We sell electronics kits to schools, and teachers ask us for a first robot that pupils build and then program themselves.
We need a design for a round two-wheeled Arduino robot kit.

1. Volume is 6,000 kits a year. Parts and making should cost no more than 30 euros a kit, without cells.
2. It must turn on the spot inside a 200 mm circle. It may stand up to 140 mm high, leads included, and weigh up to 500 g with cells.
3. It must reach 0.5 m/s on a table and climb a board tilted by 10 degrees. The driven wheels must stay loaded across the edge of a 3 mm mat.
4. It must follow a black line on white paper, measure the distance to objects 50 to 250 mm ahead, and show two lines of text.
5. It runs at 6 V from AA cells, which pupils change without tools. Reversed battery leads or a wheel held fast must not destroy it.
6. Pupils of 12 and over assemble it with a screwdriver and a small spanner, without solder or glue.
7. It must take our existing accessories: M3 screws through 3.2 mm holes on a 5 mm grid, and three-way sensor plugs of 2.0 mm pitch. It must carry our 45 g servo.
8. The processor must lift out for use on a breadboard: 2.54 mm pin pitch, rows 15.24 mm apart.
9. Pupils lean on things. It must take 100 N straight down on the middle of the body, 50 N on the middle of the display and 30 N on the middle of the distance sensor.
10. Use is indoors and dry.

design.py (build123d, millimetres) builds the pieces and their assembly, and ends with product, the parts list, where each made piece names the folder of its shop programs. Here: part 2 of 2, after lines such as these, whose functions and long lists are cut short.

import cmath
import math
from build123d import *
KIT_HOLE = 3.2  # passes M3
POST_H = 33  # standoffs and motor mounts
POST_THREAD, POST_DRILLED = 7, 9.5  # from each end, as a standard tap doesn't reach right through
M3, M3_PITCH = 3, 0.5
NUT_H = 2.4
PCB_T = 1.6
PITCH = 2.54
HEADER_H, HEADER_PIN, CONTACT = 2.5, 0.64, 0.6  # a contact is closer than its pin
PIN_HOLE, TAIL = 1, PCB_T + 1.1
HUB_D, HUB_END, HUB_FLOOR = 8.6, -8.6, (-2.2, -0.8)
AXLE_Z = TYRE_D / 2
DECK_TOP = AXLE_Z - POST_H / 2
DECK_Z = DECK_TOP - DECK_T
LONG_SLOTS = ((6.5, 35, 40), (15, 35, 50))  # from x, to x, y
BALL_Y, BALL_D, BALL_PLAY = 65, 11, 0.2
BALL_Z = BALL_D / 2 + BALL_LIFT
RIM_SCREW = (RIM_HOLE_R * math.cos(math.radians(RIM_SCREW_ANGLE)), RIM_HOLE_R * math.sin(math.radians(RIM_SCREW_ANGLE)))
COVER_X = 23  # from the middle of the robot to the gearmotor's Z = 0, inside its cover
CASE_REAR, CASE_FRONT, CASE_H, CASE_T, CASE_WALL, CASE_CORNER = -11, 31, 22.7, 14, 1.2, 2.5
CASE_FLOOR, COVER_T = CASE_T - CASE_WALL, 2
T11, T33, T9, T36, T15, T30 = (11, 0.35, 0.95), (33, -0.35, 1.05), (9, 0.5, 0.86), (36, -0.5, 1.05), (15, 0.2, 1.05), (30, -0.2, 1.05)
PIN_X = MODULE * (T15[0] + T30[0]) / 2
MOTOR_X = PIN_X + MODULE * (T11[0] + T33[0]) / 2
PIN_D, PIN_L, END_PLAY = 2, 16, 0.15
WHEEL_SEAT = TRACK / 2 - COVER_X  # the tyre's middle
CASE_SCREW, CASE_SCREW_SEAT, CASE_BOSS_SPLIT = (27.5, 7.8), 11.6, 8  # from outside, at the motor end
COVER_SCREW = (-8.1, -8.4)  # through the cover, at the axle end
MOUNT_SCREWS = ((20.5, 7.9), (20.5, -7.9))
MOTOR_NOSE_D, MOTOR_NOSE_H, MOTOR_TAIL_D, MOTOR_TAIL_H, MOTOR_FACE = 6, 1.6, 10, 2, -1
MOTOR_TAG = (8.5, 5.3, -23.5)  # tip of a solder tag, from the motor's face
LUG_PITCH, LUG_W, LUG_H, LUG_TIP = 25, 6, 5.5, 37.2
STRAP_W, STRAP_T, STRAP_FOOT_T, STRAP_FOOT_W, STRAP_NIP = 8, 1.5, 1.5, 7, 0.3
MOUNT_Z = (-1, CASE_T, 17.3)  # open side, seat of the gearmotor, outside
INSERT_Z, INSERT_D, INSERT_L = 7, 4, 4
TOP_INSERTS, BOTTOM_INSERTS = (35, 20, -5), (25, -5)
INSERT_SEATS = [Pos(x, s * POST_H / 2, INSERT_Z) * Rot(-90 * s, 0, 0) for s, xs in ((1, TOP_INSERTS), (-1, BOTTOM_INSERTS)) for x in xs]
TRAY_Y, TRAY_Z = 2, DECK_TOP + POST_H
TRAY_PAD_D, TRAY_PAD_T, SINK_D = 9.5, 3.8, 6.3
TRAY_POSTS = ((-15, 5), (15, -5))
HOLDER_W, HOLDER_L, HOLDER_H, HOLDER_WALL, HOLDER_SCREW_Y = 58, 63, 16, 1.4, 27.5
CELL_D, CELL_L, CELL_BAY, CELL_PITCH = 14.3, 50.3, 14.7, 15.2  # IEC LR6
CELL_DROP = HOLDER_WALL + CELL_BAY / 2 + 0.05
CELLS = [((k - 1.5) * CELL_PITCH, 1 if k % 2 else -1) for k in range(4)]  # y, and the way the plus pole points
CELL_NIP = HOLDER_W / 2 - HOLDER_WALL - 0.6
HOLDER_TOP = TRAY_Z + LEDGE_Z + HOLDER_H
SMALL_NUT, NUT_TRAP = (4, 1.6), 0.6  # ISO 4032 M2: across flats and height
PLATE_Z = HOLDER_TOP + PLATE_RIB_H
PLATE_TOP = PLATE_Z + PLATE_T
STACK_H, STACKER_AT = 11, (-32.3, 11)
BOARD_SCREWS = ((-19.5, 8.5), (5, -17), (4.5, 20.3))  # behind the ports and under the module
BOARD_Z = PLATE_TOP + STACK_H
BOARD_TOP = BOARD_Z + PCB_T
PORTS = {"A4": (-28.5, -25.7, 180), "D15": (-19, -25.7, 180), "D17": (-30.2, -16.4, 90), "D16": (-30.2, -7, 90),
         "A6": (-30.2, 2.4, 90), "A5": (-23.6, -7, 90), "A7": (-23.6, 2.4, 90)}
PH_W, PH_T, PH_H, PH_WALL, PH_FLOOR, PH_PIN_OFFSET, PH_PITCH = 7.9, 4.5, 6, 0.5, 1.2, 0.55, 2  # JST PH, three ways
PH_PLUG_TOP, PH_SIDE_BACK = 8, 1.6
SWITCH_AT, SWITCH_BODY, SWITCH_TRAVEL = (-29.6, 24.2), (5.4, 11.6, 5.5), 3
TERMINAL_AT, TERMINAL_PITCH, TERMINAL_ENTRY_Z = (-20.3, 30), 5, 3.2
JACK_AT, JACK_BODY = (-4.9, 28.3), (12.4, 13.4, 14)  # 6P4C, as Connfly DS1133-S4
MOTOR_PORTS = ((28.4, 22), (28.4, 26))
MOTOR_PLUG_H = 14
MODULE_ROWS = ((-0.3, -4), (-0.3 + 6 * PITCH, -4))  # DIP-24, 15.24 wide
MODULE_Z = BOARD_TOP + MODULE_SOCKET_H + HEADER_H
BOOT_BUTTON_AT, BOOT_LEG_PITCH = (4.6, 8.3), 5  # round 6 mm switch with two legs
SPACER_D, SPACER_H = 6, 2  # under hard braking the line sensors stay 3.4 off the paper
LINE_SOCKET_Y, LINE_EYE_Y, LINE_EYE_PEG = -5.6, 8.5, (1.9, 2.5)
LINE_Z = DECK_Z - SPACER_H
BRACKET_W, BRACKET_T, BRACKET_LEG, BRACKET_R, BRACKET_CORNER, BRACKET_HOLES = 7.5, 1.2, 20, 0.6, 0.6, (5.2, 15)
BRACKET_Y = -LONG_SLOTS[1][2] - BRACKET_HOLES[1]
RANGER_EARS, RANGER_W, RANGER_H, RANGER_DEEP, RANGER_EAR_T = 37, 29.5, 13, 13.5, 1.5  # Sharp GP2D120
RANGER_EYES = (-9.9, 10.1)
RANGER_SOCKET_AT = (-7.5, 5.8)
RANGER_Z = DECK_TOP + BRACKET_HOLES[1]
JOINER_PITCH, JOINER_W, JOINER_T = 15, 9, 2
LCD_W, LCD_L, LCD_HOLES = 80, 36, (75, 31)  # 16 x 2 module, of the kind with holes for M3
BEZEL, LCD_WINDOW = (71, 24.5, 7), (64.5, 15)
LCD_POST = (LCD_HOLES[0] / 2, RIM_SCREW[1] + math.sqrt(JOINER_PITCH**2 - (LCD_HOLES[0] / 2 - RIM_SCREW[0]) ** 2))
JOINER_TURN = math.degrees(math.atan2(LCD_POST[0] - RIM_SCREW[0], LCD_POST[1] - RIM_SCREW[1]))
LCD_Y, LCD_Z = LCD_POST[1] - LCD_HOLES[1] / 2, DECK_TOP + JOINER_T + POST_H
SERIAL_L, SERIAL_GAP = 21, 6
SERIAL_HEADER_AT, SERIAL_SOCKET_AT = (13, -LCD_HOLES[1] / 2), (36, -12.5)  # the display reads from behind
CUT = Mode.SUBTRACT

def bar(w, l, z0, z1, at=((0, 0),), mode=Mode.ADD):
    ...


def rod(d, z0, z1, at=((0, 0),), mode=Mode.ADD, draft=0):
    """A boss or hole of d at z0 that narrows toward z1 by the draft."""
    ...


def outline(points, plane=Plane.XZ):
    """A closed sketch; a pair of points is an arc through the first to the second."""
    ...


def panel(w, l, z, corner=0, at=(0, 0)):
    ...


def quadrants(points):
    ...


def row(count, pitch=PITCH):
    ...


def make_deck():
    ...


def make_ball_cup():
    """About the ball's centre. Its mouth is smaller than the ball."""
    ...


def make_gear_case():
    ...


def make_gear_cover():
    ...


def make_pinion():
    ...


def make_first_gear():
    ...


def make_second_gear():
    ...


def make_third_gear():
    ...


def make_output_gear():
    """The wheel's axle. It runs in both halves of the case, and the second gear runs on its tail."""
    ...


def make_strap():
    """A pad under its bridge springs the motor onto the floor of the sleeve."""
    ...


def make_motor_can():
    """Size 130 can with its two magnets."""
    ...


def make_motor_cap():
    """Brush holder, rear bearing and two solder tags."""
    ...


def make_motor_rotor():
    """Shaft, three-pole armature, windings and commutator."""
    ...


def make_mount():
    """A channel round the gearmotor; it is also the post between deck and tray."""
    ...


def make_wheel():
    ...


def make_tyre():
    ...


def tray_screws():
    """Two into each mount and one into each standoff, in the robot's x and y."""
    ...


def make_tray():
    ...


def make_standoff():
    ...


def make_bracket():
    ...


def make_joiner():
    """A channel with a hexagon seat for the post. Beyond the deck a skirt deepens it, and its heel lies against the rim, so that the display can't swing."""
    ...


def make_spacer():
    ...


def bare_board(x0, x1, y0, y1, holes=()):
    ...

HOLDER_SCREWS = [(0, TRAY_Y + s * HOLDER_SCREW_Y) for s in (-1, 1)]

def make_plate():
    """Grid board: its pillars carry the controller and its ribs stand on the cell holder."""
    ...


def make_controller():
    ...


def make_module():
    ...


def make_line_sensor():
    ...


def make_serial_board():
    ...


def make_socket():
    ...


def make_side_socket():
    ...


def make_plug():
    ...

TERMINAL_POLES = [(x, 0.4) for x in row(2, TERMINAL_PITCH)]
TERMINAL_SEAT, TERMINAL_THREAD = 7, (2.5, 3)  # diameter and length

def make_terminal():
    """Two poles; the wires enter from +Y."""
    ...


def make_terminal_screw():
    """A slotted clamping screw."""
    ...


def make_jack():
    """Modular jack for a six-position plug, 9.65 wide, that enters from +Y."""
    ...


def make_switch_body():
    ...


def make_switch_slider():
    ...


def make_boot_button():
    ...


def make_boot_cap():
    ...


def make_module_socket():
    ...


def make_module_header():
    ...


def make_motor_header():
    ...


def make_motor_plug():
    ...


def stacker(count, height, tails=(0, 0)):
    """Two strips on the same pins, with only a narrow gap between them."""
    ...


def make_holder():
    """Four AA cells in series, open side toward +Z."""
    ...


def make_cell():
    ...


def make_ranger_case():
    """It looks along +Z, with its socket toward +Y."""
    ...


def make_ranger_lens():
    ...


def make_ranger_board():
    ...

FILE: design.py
def make_lcd_board():
    return bare_board(-LCD_W / 2, LCD_W / 2, -LCD_L / 2, LCD_L / 2, [(*p, KIT_HOLE) for p in quadrants([(LCD_HOLES[0] / 2, LCD_HOLES[1] / 2)])])


def make_lcd_bezel():
    w, l, h = BEZEL
    with BuildPart() as part:
        extrude(panel(w, l, 0, 0.6), h)
        fillet(part.faces().sort_by(Axis.Z)[-1].edges(), 0.5)
        bar(w - 1, l - 1, 0, h - 0.6, mode=CUT)
        extrude(panel(*LCD_WINDOW, 0, 1), h, mode=CUT)
        bar(w - 8, 1, h - 0.25, h, [(0, s * (l / 2 - 2.4)) for s in (1, -1)], CUT)
    return part.part


def make_lcd_glass():
    with BuildPart() as part:
        bar(BEZEL[0] - 1, BEZEL[1] - 1, 0, BEZEL[2] - 0.6)
    return part.part


# ================================================================ bought: fasteners
def recess(size, top):
    """A cross recess."""
    for turn in (0, 90):
        plane = Plane.XZ.rotated((0, 0, turn))
        extrude(outline([(-size / 2, top), (-size / 6, top - size / 2), (size / 6, top - size / 2), (size / 2, top)], plane), size / 9, both=True, mode=CUT)


def pan_screw(d, length, head_d, head_h, point):
    r = head_d / 2
    with BuildPart() as part:
        revolve(outline([(0, -length), (point[0] / 2, -length), (d / 2, point[1] - length), (d / 2, 0), (r, 0), (r, 0.45 * head_h), ((0.86 * r, 0.78 * head_h), (0.58 * r, head_h)), (0, head_h)]), Axis.Z)
        recess(d, head_h)
    return part.part


def make_m3_screw(length):
    return pan_screw(M3, length, 5.6, 2.4, (2.3, 0.36))


def make_tapping_screw(length):
    return pan_screw(2, length, 3.8, 1.66, (0.4, 1.6))


def make_sunk_screw(d, length, head_d, head_h):
    r = head_d / 2
    with BuildPart() as part:
        revolve(outline([(0, -length), (0.4 * d, -length), (d / 2, 0.1 * d - length), (d / 2, -head_h), (r, r - d / 2 - head_h), (r, 0), (0, 0)]), Axis.Z)
        recess(d, 0)
    return part.part


def make_nut(d, flats, h):
    corner, c = flats / math.sqrt(3), h / 7
    with BuildPart() as part:
        with BuildSketch():
            RegularPolygon(corner, 6)
        extrude(amount=h)
        revolve(outline([(d / 2, 0), (flats / 2 - 0.05, 0), (corner + 0.05, c), (corner + 0.05, h - c), (flats / 2 - 0.05, h), (d / 2, h)]), Axis.Z, mode=Mode.INTERSECT)
    return part.part


def make_insert():
    with BuildPart() as part:
        rod(INSERT_D, 0, -INSERT_L)
        rod(M3, 0, -INSERT_L, mode=CUT)
    return part.part


def make_gear_pin():
    with BuildPart() as part:
        rod(PIN_D, 0, PIN_L)
        chamfer(part.edges().filter_by(GeomType.CIRCLE), 0.2)
    return part.part


def make_ball():
    with BuildPart() as part:
        Sphere(BALL_D / 2)
    return part.part


# ================================================================ cables
def wires(path, start, end, finishes, d, half_turns=0, step=4, crossed=False, turned=False):
    """Wires side by side along a path. start and end: the direction there, the way across the wires, and their pitch.
    crossed: the last two of three change places just after the start. turned: the outer two change places just before the end."""
    line = Edge.make_spline([Vector(p) for p in path], [Vector(start[0]).normalized(), Vector(end[0]).normalized()], scale=False)
    count = round(line.length / step)
    spots = [(line.position_at(k / count), line.tangent_at(k / count)) for k in range(count + 1)]
    across = [Vector(start[1])]
    for _, way in spots[1:]:
        across.append((across[-1] - way * across[-1].dot(way)).normalized())
    last = Vector(end[1])
    twist = math.atan2(across[-1].cross(last).dot(spots[-1][1]), across[-1].dot(last)) + math.pi * half_turns
    out = []
    for finish, off in zip(finishes, row(len(finishes), 1)):
        points = []
        for k, ((at, way), side) in enumerate(zip(spots, across)):
            a = twist * min(max(k - 1, 0) / (count - 3), 1) + turned * math.pi * min(max(k + 7 - count, 0) / 5, 1)
            spread = d + sum((pitch - d) * max(0, 1 - (n / 3) ** 2) for n, pitch in ((k, start[2]), (count - k, end[2])))
            slot = 0.5 + cmath.rect(off - 0.5, math.pi * min(max(7 - k, 0) / 5, 1)) if crossed and off >= 0 else off
            slot *= cmath.rect(spread, a)
            points.append(at + side * slot.real + way.cross(side) * slot.imag)
        ways = [spots[0][1], *((b - a).normalized() for a, b in zip(points, points[2:])), spots[-1][1]]
        out.append({"d": d, "finish": finish, "through": [["chassis", [round(v, 2) for v in p], [round(v, 3) for v in w]] for p, w in zip(points, ways)]})
    return out


def all_cables():
    up, down, x, y = (0, 0, 1), (0, 0, -1), (1, 0, 0), (0, 1, 0)
    port = lambda name: (*PORTS[name][:2], BOARD_TOP + PH_PLUG_TOP - 0.5)
    from_port, white = (up, y, PH_PITCH), ["white plastic"] * 3
    line_y, line_z = -RIM_SCREW[1] + LINE_SOCKET_Y - PH_PLUG_TOP + 0.25, LINE_Z - PCB_T - PH_T / 2
    ranger = (0, BRACKET_Y + RANGER_SOCKET_AT[0], RANGER_Z + RANGER_SOCKET_AT[1] + PH_PLUG_TOP - 0.5)
    display = (-SERIAL_SOCKET_AT[0] - PH_PLUG_TOP + 0.25, LCD_Y + SERIAL_SOCKET_AT[1], LCD_Z - SERIAL_GAP - PCB_T - PH_T / 2)
    cables = wires([port("A6"), (-31.5, 2.4, 106), (-37, 2.4, 110.5), (-43.5, 1.5, 108.5), (-48.5, -1.5, 102.5), (-53, -9, 93), (-56, -23, 80), (-56, -37, 62), (-53, -52, 43),
                    (-47, -66, 27), (-41.5, -75.5, 21.5), (-37.3, -79.8, 15), (-RIM_SCREW[0], line_y, line_z)], from_port, (y, (-1, 0, 0), PH_PITCH), white, 1.4)
    cables += wires([port("A7"), (-21.5, 2, 111), (-14.5, 0.5, 120.5), (-3, -2, 123), (8, -8, 119), (18, -20, 110), (24, -35, 97), (30, -51, 78), (33, -62, 62), (33.5, -69, 48),
                     (34.5, -76, 33), (34.7, -80, 20), (35, -79.6, 12.8), (RIM_SCREW[0], line_y, line_z)], from_port, (y, (-1, 0, 0), PH_PITCH), white, 1.4)
    # The ranger's pins are output, ground and supply, counted from the emitter's side; so red lies on the window's side of its plug
    cables += wires([port("A5"), (-22, -7, 105.5), (-16.5, -8.5, 108), (-11.5, -12.5, 104.5), (-8, -20, 100.5), (-2, -27, 99), (8, -30.5, 98), (15, -33.5, 98), (16, -40, 95.5), (9, -42, 92.5),
                     (3.5, -40.5, 87), (5, -40, 79), (13, -42, 65), (15.5, -44, 52), (9, -44, 41), (1, -46, 38), (-3.5, -51, 43), (-4, -56, 52), (-2.5, -63, 58), (-0.5, -70, 55.5), ranger],
                    from_port, (down, (-1, 0, 0), PH_PITCH), ["red plastic", "brown plastic", "black plastic"], 1.3, crossed=True, turned=True)
    cables += wires([port("D16"), (-31.5, -5.7, 105), (-36, -1, 107), (-42, 8, 106), (-50, 20, 105), (-59, 37.5, 100), (-61.3, 50, 95), (-53.5, 55, 90.5), (-46, 46, 89.5), (-44, 36, 85), (-48, 35, 74),
                     (-55, 41, 60), (-61.5, 47, 48), (-58.5, 48, 41.3), (-50, 47.6, 42.5), display], from_port, (x, y, PH_PITCH), ["white plastic", "white plastic", "#7fbfe8 plastic"], 1.4, half_turns=-2)
    # The battery pair arches over the right tyre, 7 clear of its tread.
    terminal = (TERMINAL_AT[0], TERMINAL_AT[1] + 2, BOARD_TOP + TERMINAL_ENTRY_Z)
    cables += wires([(-HOLDER_W / 2, -21, 71.5), (-37, -21.3, 72), (-44.8, -19.7, 75), (-49.8, -14.5, 78), (-51.4, -4.4, 79), (-50, 6.5, 79), (-45.4, 21.2, 79), (-41.5, 33.4, 80), (-36.5, 39.5, 81.5),
                     (-30, 42, 84.5), (-24.3, 42, 89.5), (-21.1, 39, 94), terminal], ((-1, 0, 0), up, 1.5), ((0, -1, 0), x, TERMINAL_PITCH), ["red plastic", "black plastic"], 1.5, half_turns=10, step=3)
    tag_x, tag_y, top = -COVER_X - MOTOR_FACE - MOTOR_TAG[2], -MOTOR_X - MOTOR_TAG[0], BOARD_TOP + HEADER_H + MOTOR_PLUG_H - 1
    upper, lower = AXLE_Z + MOTOR_TAG[1], AXLE_Z - MOTOR_TAG[1]
    leads = [("red", 0, 1, (0, -1, 0), [(tag_x, tag_y, upper), (0.8, -34, 38.6), (0.4, -34, 33), (-2.6, -32.3, 29.4), (-6.3, -30.4, 31.5), (-6.8, -30.4, 35), (-6.8, -30.4, 39), (-6.8, -30, 42.6), (-6.8, -26, 45.8), (-6, -17, 47),
                                          (0, -2, 48), (11, 16, 49), (17, 32, 48), (20, 39.5, 54), (21, 39.5, 72), (22, 38, 93), (25.5, 32, 104), (28.7, 25.6, 111)]),
             ("black", 0, -1, (0, -0.6, -1), [(tag_x, tag_y, lower), (1.5, -30.3, 25), (1, -23, 22.8), (1, -12, 25.5), (2.5, -2, 37), (7, 9, 47.5), (15, 31.5, 48), (18.5, 39.5, 54), (19.5, 39.5, 72), (20.5, 38, 93),
                                                (22.5, 32, 104.5), (25.5, 26, 110.8)]),
             ("red", 1, 1, y, [(-tag_x, -tag_y, upper), (0.5, 36, 41.5), (9, 40.5, 46), (16, 40.7, 57), (18.5, 41.5, 74), (21.5, 40, 94), (25, 35.4, 105.8), (28, 29.8, 111)]),
             ("black", 1, -1, y, [(-tag_x, -tag_y, lower), (0.5, 36, 30.5), (8.5, 39, 39), (14, 39, 58), (17, 40, 74), (19.5, 39.5, 94), (22.5, 35.4, 106.3), (25.5, 29.8, 111.2)])]
    for colour, motor, pole, way, path in leads:
        end = (MOTOR_PORTS[motor][0] + pole * PITCH / 2, MOTOR_PORTS[motor][1], top)
        cables += wires([*path, end], (way, x, 0), (down, x, 0), [f"{colour} plastic"], 1.1, step=3)
    return cables


# ================================================================ assembly
def on_board(x, y, turn=0, z=BOARD_TOP):
    return Pos(x, y, z) * Rot(0, 0, turn)


def copies(name, *numbers):
    return [f"{name}-{n}" for n in numbers]


def put(names, way=None, travel=30):
    step = {"put": [names] if isinstance(names, str) else names}
    return step | {"from": list(way), "travel": travel} if way else step


def drive_to(mm):
    spin = round(math.degrees(2 * mm / BALL_D))
    return {"move": {"roll": mm, "front ball.turn": spin, "rear ball.turn": spin}, "seconds": 2.5}


if __name__ == "__main__":
    flip, half_turn = Rot(0, 180, 0), Rot(0, 0, 180)
    right = Plane((-COVER_X, 0, AXLE_Z), x_dir=(0, -1, 0), z_dir=(-1, 0, 0)).location
    drives = [right, half_turn * right]
    motors = [d * Pos(MOTOR_X, 0, MOTOR_FACE) for d in drives]
    wheels = [d * Pos(0, 0, WHEEL_SEAT) for d in drives]
    sides = (-1, 1)
    lines = [Pos(s * RIM_SCREW[0], -RIM_SCREW[1], LINE_Z) * flip for s in sides]
    ranger = Plane((0, BRACKET_Y, RANGER_Z), x_dir=(1, 0, 0), z_dir=(0, -1, 0)).location
    ranger_socket = on_board(0, BRACKET_Y + RANGER_SOCKET_AT[0], 180, RANGER_Z + RANGER_SOCKET_AT[1])
    lcd, serial = Pos(0, LCD_Y, LCD_Z), Pos(0, LCD_Y, LCD_Z - SERIAL_GAP) * flip
    lying = Pos(0, -0.25, PCB_T + PH_T / 2) * Rot(90, 0, 0)
    side_sockets = [b * Pos(0, LINE_SOCKET_Y) * lying for b in lines] + [serial * on_board(*SERIAL_SOCKET_AT, 90, 0) * lying]
    holder = Pos(0, TRAY_Y, HOLDER_TOP) * flip
    posts = [Pos(*p, DECK_TOP) for p in TRAY_POSTS] + [on_board(s * LCD_POST[0], LCD_POST[1], 90 - s * JOINER_TURN, DECK_TOP + JOINER_T) for s in sides]
    deck_screws = [(s * (COVER_X + INSERT_Z), s * x) for s in sides for x in BOTTOM_INSERTS] + list(TRAY_POSTS)
    bracket_bolts = [(s * RANGER_EARS / 2, BRACKET_Y + BRACKET_HOLES[1]) for s in sides]
    joiner_bolts = [(s * RIM_SCREW[0], RIM_SCREW[1]) for s in sides]

    case, cover, strap, mount, wheel, tyre = make_gear_case(), make_gear_cover(), make_strap(), make_mount(), make_wheel(), make_tyre()
    pinion, first, second, third, output = make_pinion(), make_first_gear(), make_second_gear(), make_third_gear(), make_output_gear()
    can, cap, rotor, pin, insert = make_motor_can(), make_motor_cap(), make_motor_rotor(), make_gear_pin(), make_insert()
    cup, ball, standoff, bracket, joiner, spacer = make_ball_cup(), make_ball(), make_standoff(), make_bracket(), make_joiner(), make_spacer()
    socket, side_socket, plug, cell, lens, line_sensor = make_socket(), make_side_socket(), make_plug(), make_cell(), make_ranger_lens(), make_line_sensor()
    module_socket, module_header, motor_header, motor_plug = make_module_socket(), make_module_header(), make_motor_header(), make_motor_plug()
    m3x6, m3x8, m3x10, tap6, tap8 = make_m3_screw(6), make_m3_screw(8), make_m3_screw(10), make_tapping_screw(6), make_tapping_screw(8)
    sunk3, sunk2, nut3, nut2, terminal_screw = make_sunk_screw(M3, 8, 5.5, 1.65), make_sunk_screw(2, 10, 3.8, 1.2), make_nut(M3, 5.5, NUT_H), make_nut(2, *SMALL_NUT), make_terminal_screw()

    assembly = Compound(children=[
        Pos(0, 0, DECK_Z) * make_deck(),  # Deck-1
        *[Pos(0, s * BALL_Y, BALL_Z) * cup for s in sides],  # Ball cup
        *[Pos(0, s * BALL_Y, BALL_Z) * ball for s in sides],  # Ball
        *[d * mount for d in drives],  # Motor mount
        *[d * seat * insert for d in drives for seat in INSERT_SEATS],  # Insert
        *[d * case for d in drives],  # Gear case
        *[d * cover for d in drives],  # Gear cover
        *[d * Pos(PIN_X, 0, 0) * pin for d in drives],  # Gear pin
        *[d * Pos(MOTOR_X, 0, 0) * pinion for d in drives],  # Pinion
        *[d * Pos(PIN_X, 0, 0) * first for d in drives],  # First gear
        *[d * half_turn * second for d in drives],  # Second gear
        *[d * Pos(PIN_X, 0, 0) * third for d in drives],  # Third gear
        *[d * output for d in drives],  # Output gear
        *[m * can for m in motors],  # Motor can
        *[m * cap for m in motors],  # Motor end cap
        *[m * rotor for m in motors],  # Motor rotor
        *[d * Pos(MOTOR_X, 0, 0) * strap for d in drives],  # Motor strap
        *[d * Pos(MOTOR_X + s * LUG_PITCH / 2, 0, -LUG_H - STRAP_FOOT_T) * flip * tap6 for d in drives for s in sides],  # Strap screw
        *[d * p * tap8 for d in drives for p in (Pos(*CASE_SCREW, CASE_SCREW_SEAT), Pos(*COVER_SCREW, CASE_WALL - COVER_T) * flip)],  # Case screw
        *[d * Pos(*p, MOUNT_Z[2]) * tap8 for d in drives for p in MOUNT_SCREWS],  # Mount screw
        *[w * wheel for w in wheels],  # Wheel
        *[w * tyre for w in wheels],  # Tyre
        *[w * Pos(0, 0, HUB_FLOOR[1]) * tap8 for w in wheels],  # Wheel screw
        *[p * standoff for p in posts],  # Standoff
        *[Pos(*p, DECK_Z) * flip * m3x6 for p in deck_screws],  # Deck screw
        Pos(0, TRAY_Y, TRAY_Z) * make_tray(),  # Tray-1
        *[Pos(*p, TRAY_Z + TRAY_PAD_T) * sunk3 for p in tray_screws()],  # Tray screw
        holder * make_holder(),  # Cell holder-1
        *[holder * Pos(way * (CELL_NIP - CELL_L), y, CELL_DROP) * Rot(0, 90 * way, 0) * cell for y, way in CELLS],  # Cell
        *[Pos(*p, HOLDER_TOP - HOLDER_WALL) * flip * sunk2 for p in HOLDER_SCREWS],  # Holder screw
        *[Pos(*p, PLATE_TOP - NUT_TRAP) * nut2 for p in HOLDER_SCREWS],  # Holder nut
        Pos(0, 0, PLATE_Z) * make_plate(),  # Grid board-1
        Pos(*STACKER_AT, PLATE_TOP) * stacker(2, STACK_H, (TAIL, TAIL)),  # Short stacker-1
        Pos(0, 0, BOARD_Z) * make_controller(),  # Controller board-1
        *[on_board(*p) * tap8 for p in BOARD_SCREWS],  # Board screw
        *[on_board(*PORTS[p]) * socket for p in ("A4", "D15")],  # Black socket
        *[on_board(*PORTS[p]) * socket for p in ("D17", "D16")],  # Orange socket
        *[on_board(*PORTS[p]) * socket for p in ("A6", "A5", "A7")],  # White socket
        on_board(*TERMINAL_AT) * make_terminal(),  # Battery terminal-1
        *[on_board(*TERMINAL_AT) * on_board(*p, 40, TERMINAL_SEAT) * terminal_screw for p in TERMINAL_POLES],  # Terminal screw
        on_board(*JACK_AT) * make_jack(),  # Serial jack-1
        on_board(*SWITCH_AT) * make_switch_body(),  # Power switch-1
        on_board(SWITCH_AT[0], SWITCH_AT[1] - SWITCH_TRAVEL / 2) * make_switch_slider(),  # Switch slider-1
        *[on_board(*p, 90) * motor_header for p in MOTOR_PORTS],  # Motor header
        *[on_board(*p, 90, BOARD_TOP + HEADER_H) * motor_plug for p in MOTOR_PORTS],  # Motor plug
        *[on_board(*p) * module_socket for p in MODULE_ROWS],  # Module socket
        *[Pos(*p, MODULE_Z) * flip * module_header for p in MODULE_ROWS],  # Module header
        Pos(0, 0, MODULE_Z) * make_module(),  # Processor module-1
        Pos(*BOOT_BUTTON_AT, MODULE_Z + PCB_T) * make_boot_button(),  # Boot button-1
        Pos(*BOOT_BUTTON_AT, MODULE_Z + PCB_T) * make_boot_cap(),  # Boot button top-1
        *[b * line_sensor for b in lines],  # Line sensor board
        *[b * Pos(0, 0, -SPACER_H) * spacer for b in lines],  # Spacer
        *[b * Pos(0, 0, PCB_T) * m3x10 for b in lines],  # Sensor screw
        *[Pos(s * RIM_SCREW[0], -RIM_SCREW[1], DECK_TOP) * nut3 for s in sides],  # Sensor nut
        *[Pos(s * RANGER_EARS / 2, BRACKET_Y, DECK_TOP) * bracket for s in sides],  # Angle bracket
        *[Pos(*p, DECK_TOP + BRACKET_T) * m3x8 for p in bracket_bolts],  # Bracket screw
        *[Pos(*p, DECK_Z) * flip * nut3 for p in bracket_bolts],  # Bracket nut
        ranger * make_ranger_case(),  # Ranger case-1
        *[ranger * Pos(x, 0, RANGER_DEEP - 4) * lens for x in RANGER_EYES],  # Ranger lens
        ranger * make_ranger_board(),  # Ranger board-1
        ranger_socket * side_socket,  # Ranger socket-1
        *[ranger * Pos(s * RANGER_EARS / 2, 0, RANGER_EAR_T) * m3x8 for s in sides],  # Ranger screw
        *[ranger * Pos(s * RANGER_EARS / 2, 0, -BRACKET_T) * flip * nut3 for s in sides],  # Ranger nut
        *[on_board(*p, 90 - s * JOINER_TURN, DECK_TOP) * joiner for s, p in zip(sides, joiner_bolts)],  # Joiner
        *[Pos(*p, DECK_TOP + JOINER_T) * m3x10 for p in joiner_bolts],  # Joiner screw
        *[Pos(*p, DECK_Z) * flip * nut3 for p in joiner_bolts],  # Joiner nut
        *[p * Pos(0, 0, -JOINER_T) * flip * m3x6 for p in posts[2:]],  # Post screw
        *[p * Pos(0, 0, POST_H + PCB_T) * m3x6 for p in posts[2:]],  # Display screw
        lcd * make_lcd_board(),  # Display board-1
        lcd * Pos(0, 0, PCB_T) * make_lcd_bezel(),  # Display bezel-1
        lcd * Pos(0, 0, PCB_T) * make_lcd_glass(),  # Display glass-1
        lcd * on_board(*SERIAL_HEADER_AT, 90, -SERIAL_GAP) * stacker(16, SERIAL_GAP),  # Display header-1
        serial * make_serial_board(),  # Serial board-1
        *[s * side_socket for s in side_sockets],  # Side socket
        *[s * plug for s in [on_board(*PORTS[p]) for p in ("D16", "A6", "A5", "A7")] + side_sockets + [ranger_socket]],  # Plug
    ])

    UP, DOWN, FRONT, REAR = (0, 0, 1), (0, 0, -1), (0, -1, 0), (0, 1, 0)
    BLACK, YELLOW, MILKY, IVORY = "#222224 plastic", "#d9c41e plastic", "#e4e2d8 plastic", "#efe9d6 plastic"
    # One gearmotor, 30 g: material, finish and grams of each part. Acetal runs on nylon or steel wherever it runs fast.
    gearmotor_parts = {"Gear case": ("ABS", YELLOW, 3.7), "Gear cover": ("ABS", YELLOW, 3.5), "Gear pin": ("steel", "steel", 0.4), "Pinion": ("PA6", IVORY, 0.1),
                       "First gear": ("acetal (POM)", "white plastic", 0.5), "Second gear": ("PA6", IVORY, 0.6), "Third gear": ("acetal (POM)", "white plastic", 0.7),
                       "Output gear": ("acetal (POM)", "white plastic", 1.1), "Motor can": ("steel", "zinc steel", 10), "Motor end cap": ("PA6", "#dcd8bf plastic", 1.5),
                       "Motor rotor": ("steel", "copper", 6), "Motor strap": ("PA6", "#dcd8bf plastic", 0.9)}
    bodies, joints, couples, motor_drives, joins, order = {"chassis": ["Deck-1"]}, [], [], [], [], []
    for n, side, s in ((1, "right", -1), (2, "left", 1)):
        out, inward, pair, inserts = (s, 0, 0), (-s, 0, 0), (2 * n - 1, 2 * n), copies("Insert", *range(5 * n - 4, 5 * n + 1))
        # From the wheel back to the motor: body, its pieces, its distance from the axle, and the teeth that drive and follow.
        train = [(f"{side} wheel", [f"Output gear-{n}", f"Wheel-{n}", f"Tyre-{n}", f"Wheel screw-{n}"], 0, None),
                 (f"{side} third gear", [f"Third gear-{n}"], PIN_X, T30[0] / T15[0]), (f"{side} second gear", [f"Second gear-{n}"], 0, T30[0] / T15[0]),
                 (f"{side} first gear", [f"First gear-{n}"], PIN_X, T36[0] / T9[0]), (f"{side} rotor", [f"Pinion-{n}", f"Motor rotor-{n}"], MOTOR_X, T33[0] / T11[0])]
        for name, parts, offset, _ in train:
            bodies[name] = parts
            joints.append({"name": name, "type": "hinge", "on": "chassis", "moves": name, "at": [s * (COVER_X + CASE_T / 2), s * offset, AXLE_Z], "axis": [1, 0, 0]})
        couples += [{"follows": b[0], "drive": a[0], "ratio": -b[3], "between": [b[1][0], a[1][0]]} for a, b in zip(train, train[1:])]
        motor_drives.append({"joint": f"{side} wheel", "by": [f"Motor can-{n}", f"Motor rotor-{n}"], "rated": 0.049, "peak": 0.07, "speed": 1200})  # peak: 1.7 N mm x 48 x 87%, greased; rated: as sold, for short spells
        joins += [[i, f"Motor mount-{n}", "press"] for i in inserts]
        joins += [[f"Ball cup-{n}", "Deck-1", "glue"]]
        joins += [[f"Tyre-{n}", f"Wheel-{n}", "press"]]  # stretched on, with a lip over each edge of the rim
        order += [
            {"group": f"{side} gearmotor", "steps": [put([f"{name}-{n}" for name in gearmotor_parts]),  # it is delivered like this, with its four screws in
                                                     put(copies("Strap screw", *pair) + copies("Case screw", pair[1]), inward), put(copies("Case screw", pair[0]), out)]},
            {"group": f"{side} tyre and wheel", "steps": [put(f"Wheel-{n}"), put(f"Tyre-{n}", out)]},
            {"group": f"{side} drive", "steps": [put(f"Motor mount-{n}"), put(inserts[:3], UP), put(inserts[3:], DOWN), put(f"@{side} gearmotor", inward), put(copies("Mount screw", *pair), out),
                                                 put(f"@{side} tyre and wheel", out), put(f"Wheel screw-{n}", out)]},
            {"group": f"{side} line sensor", "steps": [put(f"Line sensor board-{n}"), put(f"Side socket-{n}", DOWN)]}]
    for n, name, s in ((1, "front ball", -1), (2, "rear ball", 1)):
        bodies[name] = [f"Ball-{n}"]
        joints.append({"name": name, "type": "ball", "on": "chassis", "moves": name, "at": [0, s * BALL_Y, BALL_Z], "axis": [1, 0, 0], "slack": True})
    bodies["slider"] = ["Switch slider-1"]
    joints.append({"name": "power", "type": "slide", "on": "chassis", "moves": "slider", "at": [*SWITCH_AT, BOARD_TOP + 4], "axis": [0, 1, 0], "range": [0, SWITCH_TRAVEL],
                   "holds_by": ["Switch slider-1", "Power switch-1"]})

    ports = [*copies("Black socket", 1, 2), *copies("Orange socket", 1, 2), *copies("White socket", 1, 2, 3)]
    on_top = [*ports, "Serial jack-1", *copies("Motor header", 1, 2), *copies("Module socket", 1, 2)]
    joins += [[c, "Controller board-1", "solder"] for c in [*on_top, "Short stacker-1", "Battery terminal-1", "Power switch-1"]]
    joins += [[c, "Processor module-1", "solder"] for c in [*copies("Module header", 1, 2), "Boot button-1"]]
    joins += [[f"Side socket-{n}", b, "solder"] for n, b in ((1, "Line sensor board-1"), (2, "Line sensor board-2"), (3, "Serial board-1"))]
    joins += [["Display header-1", b, "solder"] for b in ("Serial board-1", "Display board-1")]
    joins += [[f"{a}-{n}", f"{b}-{n}", "press"] for a, b in (("Module header", "Module socket"), ("Motor plug", "Motor header")) for n in (1, 2)]
    joins += [[f"Plug-{n}", s, "press"] for n, s in enumerate([*ports[3:], *copies("Side socket", 1, 2, 3), "Ranger socket-1"], 1)]
    joins += [[c, "Cell holder-1", "snap"] for c in copies("Cell", 1, 2, 3, 4)] + [["Cell holder-1", "Tray-1", "snap"]]

    order += [
        {"group": "module", "steps": [put("Processor module-1"), put(copies("Module header", 1, 2), DOWN), put(["Boot button-1", "Boot button top-1"], UP)]},
        {"group": "controller", "steps": [put("Controller board-1"), put(on_top, UP), put(["Battery terminal-1", *copies("Terminal screw", 1, 2)], UP),
                                          put(["Power switch-1", "Switch slider-1"], UP), put("Short stacker-1", DOWN)]},
        {"group": "stack", "steps": [put("Grid board-1"), put(copies("Holder nut", 1, 2), UP), put("Cell holder-1", DOWN), put(copies("Holder screw", 1, 2), DOWN),
                                     put("@controller", UP), put(copies("Board screw", 1, 2, 3), UP), put("@module", UP), put(copies("Cell", 1, 2, 3, 4), DOWN)]},
        {"group": "display", "steps": [put("Serial board-1"), put("Side socket-3", DOWN), put("Display header-1", UP), put(["Display board-1", "Display bezel-1", "Display glass-1"], UP)]},
        put("Deck-1"), put(copies("Ball", 1, 2), DOWN), put(copies("Ball cup", 1, 2), DOWN),
        put("@right drive", UP, 60), put(copies("Deck screw", 1, 2), DOWN), put("@left drive", UP, 60), put(copies("Deck screw", 3, 4), DOWN),
        put(copies("Standoff", 1, 2), UP, 40), put(copies("Deck screw", 5, 6), DOWN), put("Tray-1", UP), put(copies("Tray screw", *range(1, 7)), UP),
        put(copies("Spacer", 1, 2), DOWN), put("@right line sensor", DOWN), put("@left line sensor", DOWN), put(copies("Sensor screw", 1, 2), DOWN), put(copies("Sensor nut", 1, 2), UP),
        put(copies("Angle bracket", 1, 2), UP), put(copies("Bracket screw", 1, 2), UP), put(copies("Bracket nut", 1, 2), DOWN),
        put(["Ranger case-1", *copies("Ranger lens", 1, 2), "Ranger board-1", "Ranger socket-1"], FRONT), put(copies("Ranger screw", 1, 2), FRONT), put(copies("Ranger nut", 1, 2), REAR, 10),
        put(copies("Joiner", 1, 2), UP), put(copies("Joiner screw", 1, 2), UP), put(copies("Joiner nut", 1, 2), DOWN),
        put(copies("Standoff", 3, 4), UP, 40), put(copies("Post screw", 1, 2), DOWN), put("@display", UP, 40), put(copies("Display screw", 1, 2), UP),
        put("@stack", UP, 40), put(copies("Plug", 1, 2, 3, 4, 8) + copies("Motor plug", 1, 2), UP, 15), put(copies("Plug", 5, 6), FRONT, 15), put("Plug-7", (-1, 0, 0), 15)]

    made = lambda folder, material, finish: {"folder": folder, "material": material, "finish": finish}
    unit = lambda name, material, finish, grams: {"bought": name, "material": material, "finish": finish, "grams": grams}
    clamping_thread = lambda male, x, y, z: {"male": male, "d": TERMINAL_THREAD[0], "pitch": 0.45, "from": [x, y, z], "to": [x, y, z - TERMINAL_THREAD[1]]}
    GEARMOTOR, TERMINAL = "DC gear motor BO2, L-shaped, 48:1, greased, size 130 motor, 3-9 V, 1 A stalled", "screw terminal 2 poles, 5.0 pitch, 10 A"
    RANGER, DISPLAY = "Sharp GP2D120 infrared distance sensor 5 V 33 mA", "LCD module 1602 with backlight and 3.2 mm mounting holes, 5 V 30 mA"
    SWITCH, BUTTON, SOCKET = "slide switch SPDT with detent 3 A", "round tactile switch 6 mm, two legs at 5 mm", "JST PH socket B3B-PH-K"
    fasteners = {"Strap screw": "TAPPING 2x6", "Case screw": "TAPPING 2x8",  # these come in the gearmotor
                 "Board screw": "TAPPING 2x8", "Mount screw": "TAPPING 2x8", "Wheel screw": "TAPPING 2x8", "Deck screw": "ISO7045 M3x6", "Post screw": "ISO7045 M3x6",
                 "Display screw": "ISO7045 M3x6", "Bracket screw": "ISO7045 M3x8", "Ranger screw": "ISO7045 M3x8", "Sensor screw": "ISO7045 M3x10", "Joiner screw": "ISO7045 M3x10",
                 "Tray screw": "ISO7046 M3x8", "Holder screw": "ISO7046 M2x10", "Holder nut": "ISO4032 M2", **{f"{n} nut": "ISO4032 M3" for n in ("Sensor", "Bracket", "Ranger", "Joiner")}}

    # The countersunk screws are threaded from under the head to the point.
    sunk_threads = {name: {"threads": [{"male": True, "d": d, "pitch": pitch, "from": [0, 0, -head_h], "to": [0, 0, 0.1 * d - length]}]}
                    for name, d, pitch, head_h, length in (("Tray screw", M3, M3_PITCH, 1.65, 8), ("Holder screw", 2, 0.4, 1.2, 10))}

    product = {
        "name": "POP-BOT two-wheeled classroom robot",
        "yearly": 6000,
        "pieces": {
            "Deck": made("deck", "ABS", BLACK), "Ball cup": made("ball_cup", "ABS", BLACK), "Tray": made("tray", "ABS", BLACK),

            "Motor mount": made("mount", "PP", MILKY), "Grid board": made("plate", "ABS", "#123c78 plastic"),
            "Wheel": made("wheel", "ABS", "#d2500a plastic"), "Tyre": made("tyre", "rubber NR", "black rubber"),
            "Standoff": made("standoff", "brass C360", "nickel") | {"threads": [{"male": False, "d": M3, "pitch": M3_PITCH, "from": [0, 0, z0], "to": [0, 0, z1]}
                                                                                for z0, z1 in ((0, POST_THREAD), (POST_H, POST_H - POST_THREAD))]},
            "Angle bracket": made("bracket", "steel DC01", "nickel"), "Joiner": made("joiner", "PVC", BLACK), "Spacer": made("spacer", "ABS", BLACK),
            "Controller board": made("controller", "FR4", "#14488c plastic"), "Processor module": made("module", "FR4", "#1c9a55 plastic"),
            "Line sensor board": made("line_sensor", "FR4", "#1c9a55 plastic"), "Serial board": made("serial_board", "FR4", "#1c9a55 plastic"),
            **{name: {"bought": size, "finish": "zinc steel"} | sunk_threads.get(name, {}) for name, size in fasteners.items()},
            "Insert": {"bought": f"INSERT M3x{INSERT_L}"}, "Ball": {"bought": f"BALL {BALL_D}"}, "Cell": {"bought": "CELL AA", "grams": 23},
            **{name: unit(GEARMOTOR, *part) | ({"flexible": True} if name == "Motor strap" else {}) for name, part in gearmotor_parts.items()},
            "Cell holder": unit("battery holder 4 x AA with spring contacts, leads and a resettable fuse at its plus contact (holds 1.5 A, trips at 3 A)", "PP", BLACK, 14),
            "Ranger case": unit(RANGER, "ABS", "#303032 plastic", 2.6), "Ranger lens": unit(RANGER, "acrylic", "#140c14 plastic", 0.1),
            "Ranger board": unit(RANGER, "phenolic laminate", "#b08a3c plastic", 0.4), "Ranger socket": unit(RANGER, "PA6", IVORY, 0.3),
            "Display board": unit(DISPLAY, "FR4", "#1c9a55 paint", 10), "Display bezel": unit(DISPLAY, "steel", "#2c2c2c paint", 5), "Display glass": unit(DISPLAY, "glass", "#8a9a3c plastic", 16),
            "Display header": unit("board stacker 1 x 16, 2.54 pitch, 6 mm", "PA6", BLACK, 1.2),
            "Short stacker": unit("board stacker 1 x 2, 2.54 pitch, 11 mm", "PA6", "#4a4c4e plastic", 0.25),
            "Black socket": unit(SOCKET, "PA6", BLACK, 0.2), "Orange socket": unit(SOCKET, "PA6", "#e0641e plastic", 0.2), "White socket": unit(SOCKET, "PA6", IVORY, 0.2),
            "Side socket": unit("JST PH socket S3B-PH-K", "PA6", IVORY, 0.25), "Plug": unit("JST PH plug PHR-3 with crimp contacts 2 A", "PA6", IVORY, 0.2),
            "Battery terminal": unit(TERMINAL, "PA6", "#1e8ce0 plastic", 1.2) | {"threads": [clamping_thread(False, *p, TERMINAL_SEAT) for p in TERMINAL_POLES]},
            "Terminal screw": unit(TERMINAL, "steel", "nickel", 0.2) | {"threads": [clamping_thread(True, 0, 0, 0)]},
            "Serial jack": unit("modular jack 6P4C with two locating pegs", "PA6", "#3c3c3e plastic", 1.8),
            "Power switch": unit(SWITCH, "steel", "nickel", 0.9), "Switch slider": unit(SWITCH, "PA6", BLACK, 0.2),
            "Boot button": unit(BUTTON, "PA6", BLACK, 0.2), "Boot button top": unit(BUTTON, "PA6", "white plastic", 0.05),
            "Module socket": unit("socket strip 1 x 12, 2.54 pitch", "PA6", BLACK, 0.9), "Module header": unit("pin header 1 x 12, 2.54 pitch", "PA6", BLACK, 0.7),
            "Motor header": unit("pin header 1 x 2, 2.54 pitch, 3 A", "PA6", BLACK, 0.12), "Motor plug": unit("crimp plug 1 x 2, 2.54 pitch, 3 A", "PA6", BLACK, 0.35)},
        "bodies": bodies, "joins": joins, "joints": joints, "couples": couples, "drives": motor_drives,
        "rolls": {"along": list(FRONT), "wheels": [["right wheel", "Tyre-1"], ["left wheel", "Tyre-2"]]},
        "tools": [{"on": "Deck-1", "at": [0, -LONG_SLOTS[0][2], DECK_TOP], "payload_kg": 0.045}],  # the kit's servo
        # Battery rail: 4 x AA, 6 V; 0.6 A driving, 2.4 A at most (both motors starting, logic and a servo). A resettable fuse at the holder's plus contact
        # (holds 1.5 A, trips at 3) guards the twisted pair to the terminal; then come the 3 A slide switch, which stops everything, and a MOSFET that blocks leads put in the wrong way round.
        # The board takes 4.8 to 12 V at the terminal; the servo headers carry that rail, so a servo wants the four cells.
        # 5 V rail: step-up stage to 6 V and a low-dropout regulator, 0.2 A, for the module, the ranger, both line sensors and the display. It holds down to 2 V on the battery rail,
        # which half-used cells leave at 2.6 V while both motors reverse; the yellow lamp warns from 4.2 V.
        # Motors: one TB6612 channel each, right from D6 and D9, left from D3 and D5, 1.2 A each; red and black leads to the two-pin headers. No brakes or encoders.
        # Each has a resettable fuse that holds 0.35 A (a 10 degree slope asks 0.3), passes starts and short pushes, and opens on a lasting stall (0.75 A).
        # The left gearmotor faces the other way, so its plug is turned round.
        # Line sensors: A6 and A7, white ribbons. Ranger: A5; red 5 V to its pin 3, brown ground to pin 2, black signal to pin 1. Display: D16, white and blue ribbon.
        "cables": all_cables(),
        "order": order,
        "show": [{"move": {"power": SWITCH_TRAVEL}, "seconds": 0.5}, {"light": True, "seconds": 0.5}, drive_to(240), drive_to(0)],
        "spec": {"grams": 450, "volts": 6,
                 "loads": [{"on": copy, "newtons": newtons, "way": list(DOWN)} for copy, newtons in (("Tray-1", 100), ("Display bezel-1", 50), ("Ranger case-1", 30))]},  # a hand
    }
